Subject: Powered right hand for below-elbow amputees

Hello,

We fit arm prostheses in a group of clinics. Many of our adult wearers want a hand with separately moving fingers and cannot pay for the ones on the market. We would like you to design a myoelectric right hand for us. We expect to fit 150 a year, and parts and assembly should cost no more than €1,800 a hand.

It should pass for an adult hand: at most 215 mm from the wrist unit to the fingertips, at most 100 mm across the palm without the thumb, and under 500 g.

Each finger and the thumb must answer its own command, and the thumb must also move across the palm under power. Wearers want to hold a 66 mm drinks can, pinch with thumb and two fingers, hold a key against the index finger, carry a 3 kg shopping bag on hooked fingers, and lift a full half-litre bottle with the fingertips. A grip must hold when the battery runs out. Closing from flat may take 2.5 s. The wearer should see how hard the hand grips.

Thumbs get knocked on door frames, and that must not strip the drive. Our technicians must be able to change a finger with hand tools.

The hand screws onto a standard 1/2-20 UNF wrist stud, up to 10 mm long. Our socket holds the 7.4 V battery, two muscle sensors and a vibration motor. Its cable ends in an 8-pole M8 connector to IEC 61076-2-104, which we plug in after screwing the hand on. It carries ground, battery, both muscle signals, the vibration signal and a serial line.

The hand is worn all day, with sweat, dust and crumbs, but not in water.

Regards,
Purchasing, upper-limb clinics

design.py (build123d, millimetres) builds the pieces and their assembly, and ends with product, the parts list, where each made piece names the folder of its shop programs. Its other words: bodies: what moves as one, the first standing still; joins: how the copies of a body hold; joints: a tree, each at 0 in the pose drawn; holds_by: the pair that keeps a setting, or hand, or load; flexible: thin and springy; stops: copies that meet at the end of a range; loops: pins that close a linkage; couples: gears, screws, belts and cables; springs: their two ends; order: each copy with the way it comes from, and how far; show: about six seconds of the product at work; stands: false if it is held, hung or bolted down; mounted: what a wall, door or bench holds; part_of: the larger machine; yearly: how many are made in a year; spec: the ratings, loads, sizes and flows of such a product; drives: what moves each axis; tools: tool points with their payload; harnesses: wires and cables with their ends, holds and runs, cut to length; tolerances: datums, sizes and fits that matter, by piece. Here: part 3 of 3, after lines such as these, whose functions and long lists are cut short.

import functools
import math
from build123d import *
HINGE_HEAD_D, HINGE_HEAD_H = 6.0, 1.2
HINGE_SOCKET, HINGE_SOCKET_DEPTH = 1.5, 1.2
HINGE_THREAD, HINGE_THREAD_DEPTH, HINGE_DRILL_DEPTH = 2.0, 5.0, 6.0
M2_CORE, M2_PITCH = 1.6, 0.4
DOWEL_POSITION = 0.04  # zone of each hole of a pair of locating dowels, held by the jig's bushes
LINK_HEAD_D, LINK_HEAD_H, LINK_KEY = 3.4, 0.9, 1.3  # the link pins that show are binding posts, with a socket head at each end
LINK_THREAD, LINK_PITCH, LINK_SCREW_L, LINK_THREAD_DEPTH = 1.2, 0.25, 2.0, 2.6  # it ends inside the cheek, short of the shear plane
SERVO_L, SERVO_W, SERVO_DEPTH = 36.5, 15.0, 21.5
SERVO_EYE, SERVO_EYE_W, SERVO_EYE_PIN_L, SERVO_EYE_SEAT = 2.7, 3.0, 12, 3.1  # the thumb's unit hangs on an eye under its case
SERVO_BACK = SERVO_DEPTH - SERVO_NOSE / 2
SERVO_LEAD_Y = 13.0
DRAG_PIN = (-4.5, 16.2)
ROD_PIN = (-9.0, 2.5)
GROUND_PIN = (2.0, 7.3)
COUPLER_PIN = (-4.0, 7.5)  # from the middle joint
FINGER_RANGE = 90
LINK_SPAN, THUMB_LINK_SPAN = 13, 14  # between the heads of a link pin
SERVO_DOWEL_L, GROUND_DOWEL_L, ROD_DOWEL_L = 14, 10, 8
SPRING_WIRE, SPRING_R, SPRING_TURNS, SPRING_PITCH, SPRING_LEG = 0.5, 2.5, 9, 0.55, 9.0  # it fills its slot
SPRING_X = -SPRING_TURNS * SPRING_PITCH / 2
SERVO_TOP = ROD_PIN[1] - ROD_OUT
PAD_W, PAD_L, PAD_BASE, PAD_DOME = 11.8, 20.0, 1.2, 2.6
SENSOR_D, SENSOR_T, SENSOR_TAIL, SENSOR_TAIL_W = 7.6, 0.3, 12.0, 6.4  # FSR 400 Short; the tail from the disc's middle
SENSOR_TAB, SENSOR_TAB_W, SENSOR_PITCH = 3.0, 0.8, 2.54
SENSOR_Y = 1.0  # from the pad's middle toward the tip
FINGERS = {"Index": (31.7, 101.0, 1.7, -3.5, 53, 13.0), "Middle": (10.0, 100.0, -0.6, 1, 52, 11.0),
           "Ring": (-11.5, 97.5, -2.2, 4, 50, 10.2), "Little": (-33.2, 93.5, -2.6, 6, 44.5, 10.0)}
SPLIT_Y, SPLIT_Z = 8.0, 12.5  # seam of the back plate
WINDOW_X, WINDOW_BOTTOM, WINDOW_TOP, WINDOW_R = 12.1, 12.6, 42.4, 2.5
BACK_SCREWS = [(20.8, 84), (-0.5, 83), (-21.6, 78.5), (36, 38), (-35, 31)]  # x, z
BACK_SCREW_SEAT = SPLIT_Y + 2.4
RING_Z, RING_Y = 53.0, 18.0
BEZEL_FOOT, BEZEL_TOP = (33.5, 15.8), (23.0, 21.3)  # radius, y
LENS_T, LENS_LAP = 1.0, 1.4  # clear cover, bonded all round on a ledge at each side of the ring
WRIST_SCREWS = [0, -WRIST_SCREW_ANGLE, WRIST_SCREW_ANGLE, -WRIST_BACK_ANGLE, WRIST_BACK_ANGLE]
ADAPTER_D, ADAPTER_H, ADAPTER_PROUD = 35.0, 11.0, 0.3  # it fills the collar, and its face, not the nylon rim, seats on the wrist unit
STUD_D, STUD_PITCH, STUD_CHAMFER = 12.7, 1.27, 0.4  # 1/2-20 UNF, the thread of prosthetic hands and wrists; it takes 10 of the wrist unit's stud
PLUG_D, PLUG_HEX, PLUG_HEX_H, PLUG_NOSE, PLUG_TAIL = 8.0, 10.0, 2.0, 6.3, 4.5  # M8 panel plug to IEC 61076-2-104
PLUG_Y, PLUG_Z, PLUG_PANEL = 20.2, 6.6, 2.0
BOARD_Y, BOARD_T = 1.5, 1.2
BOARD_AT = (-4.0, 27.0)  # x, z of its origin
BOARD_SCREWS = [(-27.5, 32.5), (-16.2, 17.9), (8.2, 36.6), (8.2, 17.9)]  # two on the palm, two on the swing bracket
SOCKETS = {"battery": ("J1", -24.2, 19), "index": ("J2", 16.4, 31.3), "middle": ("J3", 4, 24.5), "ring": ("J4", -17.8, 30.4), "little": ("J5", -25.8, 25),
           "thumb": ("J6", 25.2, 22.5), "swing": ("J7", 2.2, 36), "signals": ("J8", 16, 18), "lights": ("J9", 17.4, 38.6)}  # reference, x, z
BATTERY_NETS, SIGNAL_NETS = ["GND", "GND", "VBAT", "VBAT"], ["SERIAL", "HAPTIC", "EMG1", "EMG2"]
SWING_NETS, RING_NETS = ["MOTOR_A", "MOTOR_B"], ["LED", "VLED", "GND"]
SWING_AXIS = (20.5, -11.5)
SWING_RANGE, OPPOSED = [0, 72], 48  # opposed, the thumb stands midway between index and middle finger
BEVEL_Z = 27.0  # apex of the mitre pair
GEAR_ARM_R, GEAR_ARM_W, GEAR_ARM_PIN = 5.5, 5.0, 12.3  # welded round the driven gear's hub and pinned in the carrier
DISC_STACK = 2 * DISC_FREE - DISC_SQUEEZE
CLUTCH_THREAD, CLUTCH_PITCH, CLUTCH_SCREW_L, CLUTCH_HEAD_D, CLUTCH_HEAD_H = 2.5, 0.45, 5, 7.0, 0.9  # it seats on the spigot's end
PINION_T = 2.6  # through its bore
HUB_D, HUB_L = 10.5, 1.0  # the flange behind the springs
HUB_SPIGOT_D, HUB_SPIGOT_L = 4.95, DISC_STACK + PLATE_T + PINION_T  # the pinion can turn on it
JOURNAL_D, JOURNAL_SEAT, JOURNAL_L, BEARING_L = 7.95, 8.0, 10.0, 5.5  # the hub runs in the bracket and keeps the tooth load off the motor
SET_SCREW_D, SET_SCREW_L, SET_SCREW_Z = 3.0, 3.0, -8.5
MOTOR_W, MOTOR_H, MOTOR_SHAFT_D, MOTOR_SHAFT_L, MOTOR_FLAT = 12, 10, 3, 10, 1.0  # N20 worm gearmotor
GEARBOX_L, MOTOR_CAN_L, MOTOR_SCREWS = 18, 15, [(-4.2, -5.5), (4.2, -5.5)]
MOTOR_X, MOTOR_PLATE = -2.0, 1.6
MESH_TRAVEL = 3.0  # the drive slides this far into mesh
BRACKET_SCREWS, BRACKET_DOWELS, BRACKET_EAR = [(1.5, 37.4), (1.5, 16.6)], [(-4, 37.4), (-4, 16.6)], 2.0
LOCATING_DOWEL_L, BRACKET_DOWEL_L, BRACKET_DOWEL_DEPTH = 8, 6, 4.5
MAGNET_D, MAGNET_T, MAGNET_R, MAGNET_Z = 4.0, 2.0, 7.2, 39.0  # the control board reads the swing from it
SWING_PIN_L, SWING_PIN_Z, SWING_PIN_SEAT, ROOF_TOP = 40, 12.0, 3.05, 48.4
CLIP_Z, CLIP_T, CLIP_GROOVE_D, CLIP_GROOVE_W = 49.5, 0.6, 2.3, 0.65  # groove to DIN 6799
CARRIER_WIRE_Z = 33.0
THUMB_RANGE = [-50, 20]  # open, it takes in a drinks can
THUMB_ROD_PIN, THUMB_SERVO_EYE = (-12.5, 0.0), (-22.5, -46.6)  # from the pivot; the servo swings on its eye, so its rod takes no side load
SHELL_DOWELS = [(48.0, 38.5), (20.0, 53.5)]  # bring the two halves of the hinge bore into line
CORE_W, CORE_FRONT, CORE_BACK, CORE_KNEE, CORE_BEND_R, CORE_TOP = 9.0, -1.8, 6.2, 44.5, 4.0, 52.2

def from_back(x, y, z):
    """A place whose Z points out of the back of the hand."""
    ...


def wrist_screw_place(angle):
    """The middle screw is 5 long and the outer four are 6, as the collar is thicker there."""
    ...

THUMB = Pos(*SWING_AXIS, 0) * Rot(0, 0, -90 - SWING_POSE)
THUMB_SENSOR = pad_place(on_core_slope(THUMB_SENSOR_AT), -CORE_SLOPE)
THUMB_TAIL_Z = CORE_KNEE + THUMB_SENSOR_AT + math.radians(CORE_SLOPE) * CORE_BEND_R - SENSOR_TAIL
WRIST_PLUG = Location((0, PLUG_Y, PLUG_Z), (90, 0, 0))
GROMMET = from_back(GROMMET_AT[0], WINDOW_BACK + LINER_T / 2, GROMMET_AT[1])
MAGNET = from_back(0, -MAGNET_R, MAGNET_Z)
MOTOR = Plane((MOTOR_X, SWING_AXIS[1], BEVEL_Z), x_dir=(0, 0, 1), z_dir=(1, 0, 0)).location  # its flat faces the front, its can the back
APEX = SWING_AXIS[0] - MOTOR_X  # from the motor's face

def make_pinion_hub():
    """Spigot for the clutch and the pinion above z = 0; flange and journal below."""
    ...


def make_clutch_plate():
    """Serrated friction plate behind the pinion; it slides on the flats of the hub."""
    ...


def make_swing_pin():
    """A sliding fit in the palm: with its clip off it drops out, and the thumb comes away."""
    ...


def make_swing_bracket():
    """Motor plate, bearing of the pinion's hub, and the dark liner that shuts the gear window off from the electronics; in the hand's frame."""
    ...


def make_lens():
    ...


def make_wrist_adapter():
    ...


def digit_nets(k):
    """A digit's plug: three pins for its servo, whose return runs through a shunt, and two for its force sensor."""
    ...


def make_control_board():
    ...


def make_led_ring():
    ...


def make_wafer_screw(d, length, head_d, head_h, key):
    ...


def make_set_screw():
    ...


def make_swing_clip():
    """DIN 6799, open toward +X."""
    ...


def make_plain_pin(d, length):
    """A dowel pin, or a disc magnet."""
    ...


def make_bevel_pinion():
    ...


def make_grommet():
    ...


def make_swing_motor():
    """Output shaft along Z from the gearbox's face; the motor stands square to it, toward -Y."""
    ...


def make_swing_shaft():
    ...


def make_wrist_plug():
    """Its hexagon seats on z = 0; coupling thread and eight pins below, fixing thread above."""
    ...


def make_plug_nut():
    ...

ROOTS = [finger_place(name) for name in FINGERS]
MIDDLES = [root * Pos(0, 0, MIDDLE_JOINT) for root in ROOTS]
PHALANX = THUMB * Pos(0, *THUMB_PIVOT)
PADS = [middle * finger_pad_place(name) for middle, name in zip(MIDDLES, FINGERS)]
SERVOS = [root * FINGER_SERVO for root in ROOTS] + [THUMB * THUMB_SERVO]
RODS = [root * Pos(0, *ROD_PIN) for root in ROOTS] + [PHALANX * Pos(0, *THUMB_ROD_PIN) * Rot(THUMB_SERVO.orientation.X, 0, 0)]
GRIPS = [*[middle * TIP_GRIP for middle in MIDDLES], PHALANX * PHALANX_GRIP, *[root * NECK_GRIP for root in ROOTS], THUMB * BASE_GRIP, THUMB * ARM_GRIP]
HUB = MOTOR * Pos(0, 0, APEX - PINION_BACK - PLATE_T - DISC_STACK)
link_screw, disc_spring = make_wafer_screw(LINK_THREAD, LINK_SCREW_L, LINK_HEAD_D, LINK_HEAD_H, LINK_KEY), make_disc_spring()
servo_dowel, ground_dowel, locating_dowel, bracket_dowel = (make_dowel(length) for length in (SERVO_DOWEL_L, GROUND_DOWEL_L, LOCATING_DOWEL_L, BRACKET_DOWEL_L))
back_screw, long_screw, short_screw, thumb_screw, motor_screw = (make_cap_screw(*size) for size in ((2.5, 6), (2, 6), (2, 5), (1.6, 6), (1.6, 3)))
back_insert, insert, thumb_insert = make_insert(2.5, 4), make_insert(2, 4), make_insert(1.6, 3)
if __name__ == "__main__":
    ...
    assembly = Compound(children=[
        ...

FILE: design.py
        THUMB * Location((0, GEAR_ARM_PIN, WINDOW_BOTTOM + 1 + LOCATING_DOWEL_L), (180, 0, 0)) * locating_dowel,  # Gear dowel-1
        THUMB * MAGNET * make_plain_pin(MAGNET_D, MAGNET_T),  # Swing magnet-1
        Pos(*SWING_AXIS, SWING_PIN_Z) * make_swing_pin(),  # Swing pin-1
        Pos(*SWING_AXIS, CLIP_Z) * Rot(0, 0, -90) * make_swing_clip(),  # Swing clip-1
        Location() * make_swing_bracket(),  # Swing bracket-1
        GROMMET * make_grommet(),  # Grommet-1
        MOTOR * make_swing_motor(),  # Swing motor-1
        MOTOR * make_swing_shaft(),  # Swing motor shaft-1
        *[MOTOR * Pos(x, y, MOTOR_PLATE) * motor_screw for x, y in MOTOR_SCREWS],  # Motor screw
        HUB * make_pinion_hub(),  # Pinion hub-1
        *[HUB * place * disc_spring for place in (Location(), Location((0, 0, DISC_STACK), (180, 0, 0)))],  # Disc spring
        HUB * Pos(0, 0, DISC_STACK) * make_clutch_plate(),  # Clutch plate-1
        HUB * Pos(0, 0, HUB_SPIGOT_L) * make_wafer_screw(CLUTCH_THREAD, CLUTCH_SCREW_L, CLUTCH_HEAD_D, CLUTCH_HEAD_H, HINGE_SOCKET),  # Clutch screw-1
        HUB * from_back(0, MOTOR_FLAT + SET_SCREW_L, SET_SCREW_Z) * make_set_screw(),  # Set screw-1
        MOTOR * Pos(0, 0, APEX) * make_bevel_pinion(),  # Bevel pinion-1
        *[from_back(x, SWING_AXIS[1] + BRACKET_EAR - BRACKET_DOWEL_L, z) * bracket_dowel for x, z in BRACKET_DOWELS],  # Bracket dowel
        *[from_back(x, SWING_AXIS[1], z) * insert for x, z in BRACKET_SCREWS],  # Bracket insert
        *[from_back(x, SWING_AXIS[1] + BRACKET_EAR, z) * long_screw for x, z in BRACKET_SCREWS],  # Bracket screw
        Location() * make_wrist_adapter(),  # Wrist adapter-1
        WRIST_PLUG * make_wrist_plug(),  # Wrist plug-1
        WRIST_PLUG * Pos(0, 0, PLUG_PANEL) * make_plug_nut(),  # Plug nut-1
        wrist_screw_place(0) * short_screw,  # Middle wrist screw-1
        *[wrist_screw_place(angle) * long_screw for angle in WRIST_SCREWS[1:]],  # Outer wrist screw
        from_back(BOARD_AT[0], BOARD_Y, BOARD_AT[1]) * make_control_board(),  # Control board-1
        *[from_back(x, BOARD_Y, z) * insert for x, z in BOARD_SCREWS],  # Board insert
        *[from_back(x, BOARD_Y + BOARD_T, z) * short_screw for x, z in BOARD_SCREWS],  # Board screw
        from_back(0, RING_Y, RING_Z) * make_led_ring(),  # LED ring-1
        from_back(0, BEZEL_TOP[1] - LENS_T, RING_Z) * make_lens(),  # Lens-1
        *[from_back(x, SPLIT_Y, z) * back_insert for x, z in BACK_SCREWS],  # Back insert
        *[from_back(x, BACK_SCREW_SEAT, z) * back_screw for x, z in BACK_SCREWS],  # Back screw
    ])


# ================================================================ Product
def at(place, x=0.0, y=0.0, z=0.0):
    return [round(v, 4) for v in (place * Pos(x, y, z)).position]


def way(place, x, y, z):
    return [round(v, 12) for v in (place * Pos(x, y, z)).position - place.position]


def copies(name, count):
    return [f"{name}-{k + 1}" for k in range(count)]


def put(names, place, direction, travel):
    return {"put": [names] if isinstance(names, str) else names, "from": way(place, *direction), "travel": travel}


def hinge(name, on, moves, place, pin=(0, 0), **more):
    return {"name": name, "type": "hinge", "on": on, "moves": moves, "at": at(place, 0, *pin), "axis": way(place, 1, 0, 0), **more}


def printed(folder, finish):
    return {"folder": folder, "material": "PA12", "finish": finish}


def knurled_pin(length, grade="304"):
    return {"bought": f"knurled pin 2 h8 x {length}, straight knurl at one end, stainless {grade}", "material": f"stainless steel {grade}", "finish": "stainless steel",
            "grams": round(0.025 * length, 2)}


def binding_post(span):
    return {"bought": f"binding post 2 h8 x {span}, socket head {LINK_HEAD_D}, tapped M{LINK_THREAD}, hardened stainless 420", "material": "stainless steel 420",
            "finish": "stainless steel", "grams": round(0.025 * span + 0.03, 2),
            "threads": [{"male": False, "d": LINK_THREAD, "pitch": LINK_PITCH, "from": [0, 0, -span], "to": [0, 0, LINK_THREAD_DEPTH - span]}]}


def wafer_screw(d, pitch, length, head, grams, grade="A2", material="stainless steel", finish="stainless steel"):
    return {"bought": f"wafer-head socket screw M{d:g}x{length:g}, head {head:g}, {grade}, with locking patch", "material": material, "finish": finish, "grams": grams,
            "threads": [{"male": True, "d": d, "pitch": pitch, "from": [0, 0, 0], "to": [0, 0, -length]}]}


def tapped(d, pitch, places, depth):
    return [{"male": False, "d": d, "pitch": pitch, "from": [x, y, 0], "to": [x, y, -depth]} for x, y in places]


def dowel_holes(points):
    return {"features": [{"at": list(point), "position": DOWEL_POSITION} for point in points]}


HAND = Location()
GREY, BLACK, DARK = "#b6b5b1 plastic", "#3b3a39 plastic", "#2f2e2d plastic"
SERVO_UNIT = "micro linear servo actuator 6 V, 100:1, self-locking lead screw, stroke 20, 50 N, 10 mm/s, 0.45 A, with potentiometer"
FINGER_UNIT, THUMB_UNIT = SERVO_UNIT, SERVO_UNIT + " and rear eye"
SWING_UNIT = "micro worm gear motor N20, 6 V, 12 rpm, self-locking, gearbox 12 x 18, shaft 3 mm"
SENSOR_UNIT = "force-sensing resistor FSR 400 Short, film, self-adhesive, with solder tabs, 0.2 to 20 N"

bodies, joins, joints, stops, loops, springs, drives, finger_groups = {"palm": ["Palm-1"]}, [], [], [], [], [], [], []
for k, (title, root, middle) in enumerate(zip(FINGERS, ROOTS, MIDDLES), 1):
    name, distal, shoes, seat = title.lower(), f"{title} distal segment-1", [f"Shoe-{2 * k - 1}", f"Shoe-{2 * k}"], PADS[k - 1]
    bodies |= {f"{name} proximal": [f"Proximal segment-{k}", f"Knuckle pin-{k}", f"Hinge screw-{k}", f"Drag dowel-{k}", f"Link screw-{k}"],
               f"{name} distal": [distal, f"Pad-{k}", f"Force sensor-{k}", f"Middle pin-{k}", f"Hinge screw-{k + 4}", f"Coupling dowel-{k}", f"Return spring-{k}",
                                  f"Link screw-{k + 4}", f"Spring arbor-{k}", f"Wire grip-{k}"],
               f"{name} coupler": [f"Coupling link-{k}"], f"{name} rod": [f"Finger servo rod-{k}", f"Rod dowel-{k}", *shoes], f"{name} drag link": [f"Drag link-{k}"]}
    joins += [[f"Ground dowel-{k}", f"Knuckle-{k}", "press"],
              [f"Servo dowel-{k}", f"Knuckle-{k}", "press"], [f"Force sensor-{k}", distal, "glue"], [f"Pad-{k}", distal, "glue"],
              [f"Wire grip-{k}", distal, "press"], [f"Wire grip-{k + 5}", f"Knuckle-{k}", "press"], [f"Knuckle cushion-{k}", "Back plate-1", "glue"],
              *[[f"Rod dowel-{k}", shoe, "press"] for shoe in shoes]]
    first = {"after": {"thumb swing": SWING_RANGE[1]}} if name == "index" else {}  # with the thumb beside it, the index closes on the thumb's base at 82
    joints += [hinge(name, "palm", f"{name} proximal", root, range=[0, FINGER_RANGE], **first),
               hinge(f"{name} middle joint", f"{name} proximal", f"{name} distal", middle),
               hinge(f"{name} coupler", "palm", f"{name} coupler", root, GROUND_PIN),
               {"name": f"{name} rod", "type": "slide", "on": "palm", "moves": f"{name} rod", "at": at(RODS[k - 1]), "axis": way(root, 0, 0, -1), "range": [-0.3, 19.7]},
               hinge(f"{name} drag link", f"{name} rod", f"{name} drag link", root, ROD_PIN)]
    stops += [{"joint": name, "at": 0, "between": [f"Proximal segment-{k}", f"Knuckle-{k}"]}]
    loops += [{"between": [f"{name} drag link", f"{name} proximal"], "at": at(root, 0, *DRAG_PIN), "axis": way(root, 1, 0, 0)},
              {"between": [f"{name} coupler", f"{name} distal"], "at": at(middle, 0, *COUPLER_PIN), "axis": way(root, 1, 0, 0)}]
    springs += [{"copy": f"Return spring-{k}", "from": [f"{name} proximal", at(middle, SPRING_X + SPRING_TURNS * SPRING_PITCH, SPRING_R, -SPRING_LEG)],
                 "to": [f"{name} distal", at(middle, SPRING_X, SPRING_R, SPRING_LEG)]}]
    # 40 N running, 50 N at stall, 10 mm/s. The torques are those on the shortest arm, 9.0, and the speed is the mean over the stroke.
    # The arm is 10.3 in a pinch and 19 in a fist, so after friction the pad stalls at 3.5 N open, 4.7 N in a pinch and 14 N in a fist.
    # The screw holds a carried load, so the drive has no release; a finger that is locked without current is freed by unscrewing its drag link's pin.
    drives += [{"joint": name, "by": [f"Finger servo-{k}", f"Finger servo rod-{k}"], "rated": 0.35, "peak": 0.44, "speed": 46, "brake": False}]
    finger_groups += [
        {"group": f"{name} tip", "steps": [
            {"put": [distal]}, {"put": [f"Force sensor-{k}"], "path": [way(seat, 0, 4.5, 0.2), way(seat, 0, 0, 10)]},
            put(f"Wire grip-{k}", GRIPS[k - 1], (0, 0, -1), 30), put(f"Pad-{k}", seat, (0, 0, 1), 10)]},
        {"group": f"{name} drive", "steps": [
            {"put": [f"Finger servo-{k}", f"Finger servo rod-{k}"]}, put(f"Drag link-{k}", root, (0, 0, 1), 10), put(f"Rod dowel-{k}", root, (1, 0, 0), 12),
            put(shoes[0], root, (1, 0, 0), 6), put(shoes[1], root, (-1, 0, 0), 6), put(f"Servo buffer-{k}", root, (0, 1, 0), 15)]},
        {"group": f"{name} spring", "steps": [{"put": [f"Spring arbor-{k}"]}, put(f"Return spring-{k}", root, (1, 0, 0), 10)]},
        {"group": f"{name} finger", "steps": [
            {"put": [f"Knuckle-{k}"]}, put(f"Wire grip-{k + 5}", root, (0, 0, -1), 25), put(f"@{name} drive", root, (0, 0, -1), 65), put(f"Servo dowel-{k}", root, (1, 0, 0), 20),
            put(f"Coupling link-{k}", root, (0, -0.1, 1), 20), put(f"Ground dowel-{k}", root, (1, 0, 0), 20),
            put(f"Proximal segment-{k}", root, (0, 0, 1), 60), put([f"Knuckle pin-{k}", f"Drag dowel-{k}"], root, (1, 0, 0), 22),
            put([f"Hinge screw-{k}", f"Link screw-{k}"], root, (-1, 0, 0), 10),
            {"put": [f"@{name} spring"], "path": [way(root, 0, 0, 3.3), way(root, 0, 1.4, 0.5), way(root, 0, 0, 20)]},
            put(f"@{name} tip", root, (0, 0, 1), 25), put([f"Middle pin-{k}", f"Coupling dowel-{k}"], root, (1, 0, 0), 22),
            put([f"Hinge screw-{k + 4}", f"Link screw-{k + 4}"], root, (-1, 0, 0), 10)]}]


def wire_end(on, by, place, point, out, **more):
    return {"on": on, "by": by, "at": at(place, *point), "out": way(place, *out), "row": way(place, 1, 0, 0), **more}


def socket(name, **more):
    return {"board": "Control board-1", "ref": SOCKETS[name][0], **more}


def gripped(k):
    return {"by": f"Wire grip-{k}", "at": at(GRIPS[k - 1]), "along": way(GRIPS[k - 1], 0, 0, -1)}


def led_through(place, *points):
    return [at(place, *point) for point in points]


def wires(nets, to, size, colours, amps, first_pin=1, far_pin=1):
    return [[net, f"board.{first_pin + k}", f"{to}.{far_pin + k}", f"{size} {colour}", current] for k, (net, colour, current) in enumerate(zip(nets, colours.split(), amps))]


def digit_harness(k, name, servo, sensor, after, plugged, holds, runs):
    """The servo's lead and the sensor's pair share one plug."""
    nets = digit_nets(k)
    return {"name": name.title(), "after": after, "holds": holds, "runs": runs,
            "ends": {"board": socket(name, after=plugged, fitted_in_place=True, keyed="the sockets lie in the order of the digits"),
                     "servo": wire_end(servo, "lead", SERVOS[k - 1], (0, SERVO_LEAD_Y, -SERVO_L), (0, 0, -1), pitch=0.8),
                     "sensor": {**sensor, "pitch": SENSOR_PITCH, "after": sensor["on"]}},
            "wires": wires(nets[:3], "servo", "AWG30 flex", "black red white", (0.45, 0.45, 0.01)) + wires(nets[3:], "sensor", "AWG32 flex", "black grey", (0.01, 0.01), 4)}


def finger_harness(k, name):
    """The pair passes behind the middle pin and before the knuckle pin, so the two joints' changes of length cancel."""
    root, (_, x, z) = ROOTS[k - 1], SOCKETS[name]
    in_tip, to_plug, servo_lead = FINGER_WIRES[name]
    foot = at(root, 0, 0, SERVO_TOP - SERVO_L)
    between = lambda share, y, rise=0: [round(foot[0] + share * (x - foot[0]), 1), y, round(foot[2] + share * (z - foot[2]) + rise, 1)]
    holds = {"tip": gripped(k), "knuckle": gripped(k + 5), "case": {"by": "tape", "on": f"Finger servo-{k}", "at": at(root, 0, ROD_PIN[0] + SERVO_BACK + 0.7, -48), "along": way(root, 0, 0, -1)}}
    sensor = wire_end(f"Force sensor-{k}", "solder", PADS[k - 1], (0, SENSOR_Y - SENSOR_TAIL - 1, 0), (0, 0, -1))
    return digit_harness(k, name, f"Finger servo-{k}", sensor, f"Hinge screw-{k + 4}", f"@{name} finger", holds, [
        ["sensor", in_tip, "tip", 77, *led_through(root, (0, 4, 38), (-1.9, 3, 27), (-1.9, -0.4, 14), (-1.9, -2.4, 3), (-1.9, -2.3, -1.5), (-1.5, 2.5, -9), (-0.3, 6.6, -15)),
         "knuckle", 28, *led_through(root, (0, 8.8, -32)), "case", to_plug, between(0.55, 13, 2), "board"],
        ["servo", servo_lead, between(0.35, 7), between(0.7, 12.3), "board"]])


FINGER_WIRES = {"index": (28, 33, 28), "middle": (27, 31, 27), "ring": (25, 24, 19), "little": (19, 26, 22)}  # free lengths

# Rails: the socket's 7.4 V battery, with its own protection and the wearer's off switch, comes through the wrist plug to J1, a 3 A fuse,
#   a P-channel FET that blocks a reversed battery, and a 10 V surge diode.
#   6 V, 3 A (TPS54302; off unless the controller enables it, so a watchdog reset cuts it): five servos of 0.45 A at stall on J2 to J6, the swing motor
#   of 0.4 A through the DRV8837 on J7, and through a 5 V regulator (TLV76750) the dimmed LED ring, 0.33 A, on J9. Each servo and the ring has a 0.5 A resettable fuse.
#   Each servo returns through a shunt that the controller reads: a digit that meets something is set back until its current ends, and its screw holds.
#   5 V, 0.15 A (AP2204K): ATmega4808, five force sensors on J2 to J6, and a TMAG5170 on the board that reads the swing's angle, and so its stall, from the magnet.
# J8 brings both muscle signals from the socket and takes the vibration signal and a serial line back. Each line has a 12 V ESD diode and a series
#   resistor that keeps a short to the battery under 0.7 mA; the muscle inputs are filtered and pulled down. Lead screws and worm lock themselves: no brakes.
# The wires are threaded as each digit is built, and the swing and wrist leads are laid before the board goes in;
# each harness is listed at the step that completes its way
harnesses = [
    *[finger_harness(k, name.lower()) for k, name in enumerate(FINGERS, 1)],
    digit_harness(5, "thumb", "Thumb servo-1", wire_end("Thumb force sensor-1", "solder", PHALANX, (0, CORE_FRONT - SENSOR_T / 2, THUMB_TAIL_Z - SENSOR_TAB), (0, 0, -1)),
                  "Hinge screw-9", "Board screw-4", {
        "tip": gripped(5), "base": gripped(10), "arm": gripped(11), "fork": {"at": at(THUMB, -6.1, 20.5, CARRIER_WIRE_Z), "along": way(THUMB, 0.25, -1, 0)}}, [
        ["sensor", 20, "tip", 40, *led_through(PHALANX, (0, 5, 0)), "base", 36, *led_through(SERVOS[4], (-2, 12, -11.2), (-6.2, 6, -11.2), (-6.4, 1.2, -16), (-6.4, 1.2, -23.5)), "fork"],
        ["servo", 31, *led_through(SERVOS[4], (-2, 9, -39), (-6, 4.8, -38.4), (-7.3, 2.4, -37), (-6.8, 1, -34), (-6.5, 1, -29.5)), "fork"],
        ["fork", 10, "arm", 55, [26.5, -10.5, 32.5], at(GROMMET), [25.5, 6, 31.5], [25.5, 11.5, 28], [24.8, 13, 23.5], "board"]]),
    {"name": "Swing motor", "after": "Board screw-4",
     "ends": {"board": socket("swing"), "motor": wire_end("Swing motor-1", "lead", MOTOR, (0, MOTOR_W / 2 - GEARBOX_L - MOTOR_CAN_L + 1, 0), (0, 0, 1), pitch=0.8)},
     "runs": [["motor", 18, [2, 14.5, 30], [2.2, 13, 35.5], "board"]],
     "wires": wires(SWING_NETS, "motor", "AWG30 flex", "red black", (0.4, 0.4))},
    {"name": "Battery", "after": "Board screw-4",  # two pins and two wires for each pole
     "ends": {"board": socket("battery", fitted_in_place=True), "wrist": wire_end("Wrist plug-1", "lead", WRIST_PLUG, (-0.8, 1.3, PLUG_TAIL), (0, 0, 1), pitch=1.2)},
     "runs": [["wrist", 37, [-1.8, 12, 12], [-7, 12.5, 16.5], [-16, 13.5, 17.5], [-22, 14, 19.8], "board"]],
     "wires": wires(BATTERY_NETS, "wrist", "AWG26 flex", "black black red red", (1.35,) * 4)},
    {"name": "Signals", "after": "Board screw-4",  # pins 5 to 8 of the wrist plug; the battery has 1 to 4
     "ends": {"board": socket("signals", fitted_in_place=True), "wrist": wire_end("Wrist plug-1", "lead", WRIST_PLUG, (1.2, -1.3, PLUG_TAIL), (0, 0, 1), pitch=1.2)},
     "runs": [["wrist", 32, [2, 11.6, 9], [2.5, 12, 13], [6, 12.5, 17], [12, 13, 18], "board"]],
     "wires": wires(SIGNAL_NETS, "wrist", "AWG30 flex", "yellow green blue white", (0.01,) * 4, far_pin=len(BATTERY_NETS) + 1)},
    {"name": "Lights", "after": "@little finger",  # long enough to plug in with the back plate lifted
     "ends": {"board": socket("lights"), "ring": {"board": "LED ring-1", "ref": "J1", "out": [0, -1, 0]}},
     "runs": [["ring", 70, [-3.5, 14, 39], [-12, 14, 42], [-12, 13.5, 48], [0, 13.5, 49], [14, 13.5, 48], [17.5, 13.5, 42], "board"]],
     "wires": wires(RING_NETS, "ring", "AWG28", "green red black", (0.01, 0.33, 0.33))},
]


def fingers(*angles):
    return {name.lower(): angle for name, angle in zip(FINGERS, angles)}


product = {
    "name": "Prosthetic hand",
    "yearly": 150,
    "pieces": {
        "Palm": printed("palm", GREY),
        "Back plate": printed("back_plate", "#464442 plastic"),
        "Knuckle": printed("knuckle", "#a3a29e plastic"),
        "Proximal segment": printed("proximal", BLACK),
        **{f"{name} distal segment": printed(f"{name.lower()}_distal", BLACK) for name in FINGERS},
        "Drag link": {"folder": "drag_link", "material": "aluminium 6061-T6", "finish": "#2f2e2d anodised"},
        "Coupling link": {"folder": "coupling_link", "material": "stainless spring steel 301", "finish": "blackened steel"},
        "Shoe": {"folder": "shoe", "material": "acetal (POM)", "finish": DARK},
        "Spring arbor": {"folder": "spring_arbor", "material": "acetal (POM)", "finish": DARK},
        "Knuckle cushion": {"folder": "knuckle_cushion", "material": "rubber NBR", "finish": "black rubber"},
        "Thumb carrier": printed("thumb_carrier", BLACK),
        "Thumb cover": printed("thumb_cover", BLACK),
        "Thumb phalanx": printed("thumb_phalanx", BLACK),
        "Thumb link": printed("thumb_link", DARK),
        "Thumb pad": {"folder": "thumb_pad", "material": "rubber NBR", "finish": "#3b3a39 rubber"},
        "Gear arm": {"folder": "gear_arm", "material": "stainless steel 304", "finish": "blackened steel"},
        "Lens": {"folder": "lens", "material": "PC", "finish": "clear"},
        "Swing bracket": printed("swing_bracket", "#1c1c1c plastic"),
        "Pad": {"folder": "pad", "material": "rubber NBR", "finish": "#585857 rubber"},
        "Return spring": {"folder": "return_spring", "material": "stainless spring steel 301", "finish": "blackened steel", "flexible": True},
        "Knuckle pin": {"folder": "knuckle_pin", "material": "stainless steel 303", "finish": "stainless steel"},
        "Middle pin": {"folder": "middle_pin", "material": "stainless steel 303", "finish": "stainless steel"},
        "Thumb pin": {"folder": "thumb_pin", "material": "stainless steel 303", "finish": "blackened steel"},

        "Pinion hub": {"folder": "pinion_hub", "material": "brass C360", "finish": "brass", "threads": [
            {"male": False, "d": SET_SCREW_D, "pitch": 0.5, "from": [0, JOURNAL_D / 2, SET_SCREW_Z], "to": [0, MOTOR_SHAFT_D / 2, SET_SCREW_Z]},
            {"male": False, "d": CLUTCH_THREAD, "pitch": CLUTCH_PITCH, "from": [0, 0, HUB_SPIGOT_L], "to": [0, 0, -HUB_L]}]},
        "Clutch plate": {"folder": "clutch_plate", "material": "nickel silver", "finish": "nickel"},
        "Swing pin": {"folder": "swing_pin", "material": "stainless steel 303", "finish": "stainless steel"},
        "Wrist adapter": {"folder": "wrist_adapter", "material": "aluminium 6061-T6", "finish": "anodised aluminium", "threads": [
            {"male": False, "d": STUD_D, "pitch": STUD_PITCH, "from": [0, 0, 0], "to": [0, 0, ADAPTER_H]}]},
        "Control board": {"folder": "control_board", "material": "FR4", "finish": "green plastic"},
        "LED ring": {"folder": "led_ring", "material": "FR4", "finish": "black plastic"},
        "Finger servo": {"bought": FINGER_UNIT, "material": "PA6-GF30", "finish": "black plastic", "grams": 17.5},
        "Finger servo rod": {"bought": FINGER_UNIT, "material": "PA6-GF30", "finish": DARK, "grams": 1.5},
        "Thumb servo": {"bought": THUMB_UNIT, "material": "PA6-GF30", "finish": "black plastic", "grams": 17.5},
        "Thumb servo rod": {"bought": THUMB_UNIT, "material": "PA6-GF30", "finish": DARK, "grams": 1.5},
        "Swing motor": {"bought": SWING_UNIT, "material": "steel", "finish": "zinc steel", "grams": 15.5, "threads": tapped(1.6, 0.35, MOTOR_SCREWS, 2)},
        "Swing motor shaft": {"bought": SWING_UNIT, "material": "steel", "finish": "steel", "grams": 1.0},
        "Bevel pinion": {"bought": "mitre gear, module 1, 14 teeth, bore 5 H7, stainless", "material": "stainless steel 304", "finish": "blackened steel", "grams": 2.3},
        "Bevel gear": {"bought": "mitre gear, module 1, 14 teeth, bore 6 H7, hub 8, stainless", "material": "stainless steel 304", "finish": "blackened steel", "grams": 3.3},
        **{name: {"bought": SENSOR_UNIT, "material": "PET", "finish": "black plastic", "grams": 0.1} for name in ("Force sensor", "Thumb force sensor")},
        "Wrist plug": {"bought": "circular connector M8 A, 8 pins, male, panel, front mount, 30 V, 1.5 A a pin, with leads", "material": "brass", "finish": "nickel", "grams": 5,
                       "threads": [{"male": True, "d": PLUG_D, "pitch": 0.5, "from": [0, 0, 0], "to": [0, 0, PLUG_TAIL]}]},
        "Plug nut": {"bought": "panel nut M8 x 0.5, 10 across flats", "material": "brass", "finish": "nickel", "grams": 0.6,
                     "threads": [{"male": False, "d": PLUG_D, "pitch": 0.5, "from": [0, 0, 0], "to": [0, 0, PLUG_HEX_H]}]},
        "Grommet": {"bought": "cable grommet, bore 3, groove 5 x 1.5, flange 8", "material": "rubber", "finish": "black rubber", "grams": 0.19},
        "Servo buffer": {"bought": "silicone tube 2 x 5, cut 5.5 long", "material": "silicone", "finish": "black rubber", "grams": 0.1},
        "Gear bush": {"bought": "sintered bronze bush 3 x 6 x 6", "material": "sintered bronze SINT-A50, oil-soaked", "finish": "bronze, brass-coloured", "grams": 0.84},
        "Rod dowel": {"bought": f"ISO2338 2x{ROD_DOWEL_L}", "finish": "stainless steel"},
        "Thumb rod dowel": {"bought": f"ISO2338 2x{ROD_DOWEL_L}", "finish": "stainless steel"},
        "Thumb servo pin": {"bought": f"ISO2338 3x{SERVO_EYE_PIN_L}", "finish": "stainless steel"},
        "Swing magnet": {"bought": "MAGNET 4x2"},
        "Wire grip": {"bought": "silicone tube 0.8 x 4, cut 4 long", "material": "silicone", "finish": "black rubber", "grams": 0.06},
        "Swing bush": {"bought": "sintered bronze bush 3 x 6 x 4", "material": "sintered bronze SINT-A50, oil-soaked", "finish": "bronze, brass-coloured", "grams": 0.56},
        "Thrust washer": {"bought": "shim ring 3 x 6 x 0.5, stainless, DIN 988", "material": "stainless spring steel 301", "finish": "stainless steel", "grams": 0.083},
        "Spacer ring": {"bought": "shim ring 3 x 6 x 1, steel, DIN 988", "material": "spring steel", "finish": "blackened steel", "grams": 0.165},
        "Disc spring": {"bought": "disc spring DIN 2093 B, 10 x 5.2 x 0.4, 209 N", "material": "spring steel 51CrV4", "finish": "phosphated, dark grey", "grams": 0.18, "flexible": True},
        "Hinge screw": wafer_screw(HINGE_THREAD, M2_PITCH, 4, HINGE_HEAD_D, 0.35),
        "Link screw": wafer_screw(LINK_THREAD, LINK_PITCH, LINK_SCREW_L, LINK_HEAD_D, 0.07),
        "Clutch screw": wafer_screw(CLUTCH_THREAD, CLUTCH_PITCH, CLUTCH_SCREW_L, CLUTCH_HEAD_D, 0.43, "case-hardened", "hardened steel", "blackened steel"),
        "Drag dowel": binding_post(LINK_SPAN),
        "Coupling dowel": binding_post(LINK_SPAN),
        "Thumb dowel": {**binding_post(THUMB_LINK_SPAN), "finish": "blackened steel"},
        "Ground dowel": knurled_pin(GROUND_DOWEL_L, "420"),  # hardened, as the steel link turns on it
        "Servo dowel": knurled_pin(SERVO_DOWEL_L, "420"),  # hardened, as a push on the finger's back ends here
        **{name: knurled_pin(length) for name, length in {"Shell dowel": LOCATING_DOWEL_L, "Gear dowel": LOCATING_DOWEL_L, "Bracket dowel": BRACKET_DOWEL_L}.items()},
        "Swing clip": {"bought": "DIN6799 2.3", "finish": "stainless steel", "flexible": True},
        **{name: {"bought": size, "finish": "stainless steel"} for name, size in {
            "Back screw": "ISO4762 M2.5x6", "Bracket screw": "ISO4762 M2x6", "Board screw": "ISO4762 M2x5",
            "Motor screw": "ISO4762 M1.6x3", "Set screw": "ISO4026 M3x3"}.items()},
        "Thumb screw": {"bought": "ISO4762 M1.6x6", "finish": "blackened steel"},
        "Middle wrist screw": {"bought": "ISO4762 M2x5", "finish": "blackened steel"},
        "Outer wrist screw": {"bought": "ISO4762 M2x6", "finish": "blackened steel"},
        "Back insert": {"bought": "INSERT M2.5x4"},
        "Bracket insert": {"bought": "INSERT M2x4"},
        "Board insert": {"bought": "INSERT M2x4"},
        "Thumb insert": {"bought": "INSERT M1.6x3"},
    },
    "bodies": {
        **bodies,
        "thumb base": ["Thumb carrier-1", "Thumb cover-1", "Bevel gear-1", "Gear arm-1", "Gear dowel-1", "Gear bush-1", "Spacer ring-1", "Swing bush-1", "Swing magnet-1",
                       "Thumb servo pin-1", "Wire grip-10", "Wire grip-11", *copies("Shell dowel", 2), *copies("Thumb insert", 4), *copies("Thumb screw", 4)],
        "thumb": ["Thumb phalanx-1", "Thumb pad-1", "Thumb force sensor-1", "Thumb link-1", "Thumb pin-1", "Hinge screw-9", "Thumb dowel-1", "Link screw-9",
                  "Thumb rod dowel-1", "Wire grip-5"],
        "thumb servo": ["Thumb servo-1"],
        "thumb rod": ["Thumb servo rod-1"],
        "hub": ["Swing motor shaft-1", "Pinion hub-1", "Set screw-1", *copies("Disc spring", 2), "Clutch plate-1", "Clutch screw-1"],
        "pinion": ["Bevel pinion-1"],
    },
    "joins": [
        *joins,
        ["Thumb dowel-1", "Thumb link-1", "press"], ["Thumb rod dowel-1", "Thumb link-1", "press"],
        ["Thumb force sensor-1", "Thumb phalanx-1", "glue"], ["Thumb pad-1", "Thumb phalanx-1", "glue"], ["Wire grip-5", "Thumb phalanx-1", "press"],
        ["Thrust washer-1", "Palm-1", "glue"], ["Gear arm-1", "Bevel gear-1", "weld"], ["Gear bush-1", "Bevel gear-1", "press"],
        ["Swing magnet-1", "Thumb carrier-1", "glue"], ["Lens-1", "Back plate-1", "glue"],
        ["Wire grip-10", "Thumb carrier-1", "clamp"],
        *[[name, "Thumb carrier-1", "press"] for name in ["Wire grip-11", "Swing bush-1", "Gear dowel-1", *copies("Shell dowel", 2), *copies("Thumb insert", 4)]],
        *[[name, "Palm-1", "press"] for name in [*copies("Back insert", 5), *copies("Bracket insert", 2), *copies("Board insert", 2)]],
        *[[name, "Swing bracket-1", "press"] for name in ["Board insert-3", "Board insert-4", *copies("Bracket dowel", 2)]],
        ["Swing clip-1", "Swing pin-1", "snap"], ["LED ring-1", "Back plate-1", "glue"],
    ],
    "joints": [
        *joints,
        {"name": "thumb swing", "type": "hinge", "on": "palm", "moves": "thumb base", "at": [*SWING_AXIS, BEVEL_Z], "axis": [0, 0, -1], "range": SWING_RANGE},
        {"name": "pinion", "type": "hinge", "on": "palm", "moves": "pinion", "at": at(MOTOR), "axis": [1, 0, 0], "holds_by": ["Swing motor-1", "Swing motor shaft-1"]},
        {"name": "slip clutch", "type": "hinge", "on": "pinion", "moves": "hub", "at": at(HUB, 0, 0, HUB_SPIGOT_L - PINION_T / 2), "axis": [1, 0, 0],
         "holds_by": ["Clutch plate-1", "Bevel pinion-1"]},
        hinge("thumb bend", "thumb base", "thumb", PHALANX, range=THUMB_RANGE),
        hinge("thumb servo", "thumb base", "thumb servo", PHALANX, THUMB_SERVO_EYE),
        {"name": "thumb rod", "type": "slide", "on": "thumb servo", "moves": "thumb rod", "at": at(RODS[4]), "axis": way(RODS[4], 0, 0, -1), "range": [-10.6, 4.3]},
    ],
    "stops": [*stops, *[{"joint": "thumb swing", "at": end, "between": ["Thumb carrier-1", "Palm-1"]} for end in SWING_RANGE]],
    "loops": [*loops, {"between": ["thumb rod", "thumb"], "at": at(RODS[4]), "axis": way(PHALANX, 1, 0, 0)}],
    "couples": [{"follows": "pinion", "drive": "thumb swing", "ratio": 1, "between": ["Bevel pinion-1", "Bevel gear-1"]}],
    "springs": springs,
    "drives": [
        *drives,
        # The worm holds the swing without current, up to the clutch's torque, which is also the peak; the key grip's side load goes into the stop at 0.
        # The angle is read on the carrier, so a slip needs no homing.
        {"joint": "thumb swing", "by": ["Swing motor-1", "Swing motor shaft-1"], "rated": 0.12, "peak": 0.27, "speed": 72, "brake": False},
        # 40 N running and 50 N at stall on the shortest arm, 10.1; 12 N at the pad in a key grip; 14.3 of stroke at 10 mm/s
        {"joint": "thumb bend", "by": ["Thumb servo-1", "Thumb servo rod-1"], "rated": 0.39, "peak": 0.49, "speed": 48, "brake": False},
    ],
    # A 3 kg bag hangs on the four proximal segments in a hook grip; the five pads share a full half-litre bottle.
    "tools": [*[{"on": f"Proximal segment-{k}", "at": at(root, 0, -9, 26), "payload_kg": 0.75} for k, root in enumerate(ROOTS, 1)],
              *[{"on": f"Pad-{k}", "at": at(pad, 0, 0, PAD_BASE + PAD_DOME), "payload_kg": 0.1} for k, pad in enumerate(PADS, 1)],
              {"on": "Thumb pad-1", "at": at(PHALANX * THUMB_SENSOR, 0, 0, 4.5), "payload_kg": 0.1}],
    "tolerances": {
        **{name: dowel_holes((side * LOCATING_DOWEL_L / 4, *hole) for hole in SHELL_DOWELS) for name, side in (("Thumb carrier", -1), ("Thumb cover", 1))},
        **{name: dowel_holes((x, SWING_AXIS[1] + side * BRACKET_EAR / 2, z) for x, z in BRACKET_DOWELS) for name, side in (("Palm", -1), ("Swing bracket", 1))},
    },
    "harnesses": harnesses,
    "order": [
        *finger_groups,
        {"group": "thumb tip", "steps": [
            {"put": ["Thumb phalanx-1"]}, put("Thumb force sensor-1", THUMB, (0, 0, 1), 20), put("Wire grip-5", THUMB, (0, 0, -1), 35), put("Thumb pad-1", THUMB, (0, 0, 1), 20)]},
        {"group": "thumb drive", "steps": [{"put": ["Thumb servo-1", "Thumb servo rod-1"]}, put("Thumb link-1", RODS[4], (0, 0, 1), 10), put("Thumb rod dowel-1", THUMB, (1, 0, 0), 12)]},
        {"group": "gear", "steps": [{"put": ["Bevel gear-1"]}, put("Gear arm-1", THUMB, (0, 0, -1), 6), put("Gear bush-1", THUMB, (0, 0, 1), 10),
                                    put("Spacer ring-1", THUMB, (0, 0, 1), 6)]},
        {"group": "thumb", "steps": [
            {"put": ["Thumb carrier-1"]}, put("Swing bush-1", THUMB, (0, 0, 1), 10), put("Swing magnet-1", THUMB, (0, -1, 0), 6),
            put("@gear", THUMB, (0, -1, 0), 25), put("Gear dowel-1", THUMB, (0, 0, -1), 12),
            put([*copies("Thumb insert", 4), *copies("Shell dowel", 2), "Thumb servo pin-1"], THUMB, (1, 0, 0), 10),
            {"put": ["Wire grip-11"], "path": [way(THUMB, 0, 14, 0), way(THUMB, 10, 0, 0)]},
            put("@thumb drive", THUMB, (1, 0, 0), 25), put("Wire grip-10", THUMB, (1, 0, 0), 10), put("Thumb cover-1", THUMB, (1, 0, 0), 25),
            put(copies("Thumb screw", 4), THUMB, (1, 0, 0), 20), put("@thumb tip", THUMB, (0, 0, 1), 35),
            put(["Thumb pin-1", "Thumb dowel-1"], THUMB, (1, 0, 0), 25), put(["Hinge screw-9", "Link screw-9"], THUMB, (-1, 0, 0), 10)]},
        {"group": "pinion", "steps": [{"put": ["Pinion hub-1"]},
                                      *[put(name, HAND, (1, 0, 0), 10) for name in (*copies("Disc spring", 2), "Clutch plate-1", "Bevel pinion-1", "Clutch screw-1")]]},
        {"group": "swing drive", "steps": [
            {"put": ["Swing bracket-1"]}, put(["Board insert-3", "Board insert-4", "Grommet-1"], HAND, (0, 1, 0), 10), put(["Swing motor-1", "Swing motor shaft-1"], HAND, (-1, 0, 0), 25),
            put(copies("Motor screw", 2), HAND, (1, 0, 0), 40), put("@pinion", HAND, (1, 0, 0), 35), put("Set screw-1", HUB, (0, 1, 0), 15)]},
        {"group": "back", "steps": [{"put": ["Back plate-1"]}, put("LED ring-1", HAND, (0, 1, 0), 12), put("Lens-1", HAND, (0, 1, 0), 12),
                                    put(copies("Knuckle cushion", 4), HAND, (0, -1, 0), 12)]},
        {"put": ["Palm-1"]},
        put([*copies("Back insert", 5), *copies("Bracket insert", 2), *copies("Board insert", 2)], HAND, (0, 1, 0), 30),
        {"put": ["Plug nut-1"], "path": [[0, -PLUG_TAIL, 0], [0, 0, -20]]},
        put("Wrist plug-1", HAND, (0, 1, 0), 20),
        put("Thrust washer-1", HAND, (0, -1, 0), 20),
        put("@thumb", HAND, (0, -1, 0), 40),
        put("Swing pin-1", HAND, (0, 0, 1), 90),
        put("Swing clip-1", HAND, (0, 1, 0), 25),
        {"put": ["@swing drive"], "path": [[-MESH_TRAVEL, 0, 0], [0, 45, 0]]},
        put(copies("Bracket dowel", 2), HAND, (0, 1, 0), 35),
        put(copies("Bracket screw", 2), HAND, (0, 1, 0), 35),
        put("Wrist adapter-1", HAND, (0, 0, -1), 20),
        *[put(name, wrist_screw_place(angle), (0, 0, 1), 12) for name, angle in zip(["Middle wrist screw-1", *copies("Outer wrist screw", 4)], WRIST_SCREWS)],
        put("Control board-1", HAND, (0, 1, 0), 25),
        put(copies("Board screw", 4), HAND, (0, 1, 0), 20),
        *[put(f"@{name.lower()} finger", root, (0, 1, 0), 45) for name, root in zip(FINGERS, ROOTS)],
        put("@back", HAND, (0, 1, 0), 25),
        put(copies("Back screw", 5), HAND, (0, 1, 0), 20),
    ],
    "show": [
        {"move": {"thumb swing": OPPOSED, "thumb bend": THUMB_RANGE[0]}, "seconds": 1.1},
        {"move": fingers(20, 20, 20, 20), "seconds": 0.5},  # power grip, on a can
        {"move": {"thumb bend": -8, **fingers(38.8, 38.4, 75, 75)}, "seconds": 1.3},  # tripod grip
        {"light": True, "seconds": 0.4},
        {"move": fingers(30, 30, 88, 88), "seconds": 0.3},
        {"move": {"thumb swing": 0, "thumb bend": 0}, "seconds": 0.7},
        {"move": fingers(57, 75, 90, 90), "seconds": 1.0},
        {"move": {"thumb swing": 0, "thumb bend": 12.5}, "seconds": 0.4},  # key grip
        {"move": {"thumb swing": 0, "thumb bend": 0}, "seconds": 0.3},
        {"move": fingers(0, 0, 0, 0), "seconds": 2.0},
    ],
    "stands": False,
    "mounted": ["Wrist adapter-1"],
    "part_of": "below-elbow prosthesis",
    "spec": {"grams": 420, "volts": 7.4, "size": [None, None, 192], "mates": [["Wrist adapter-1", "1/2-20"]]},
}
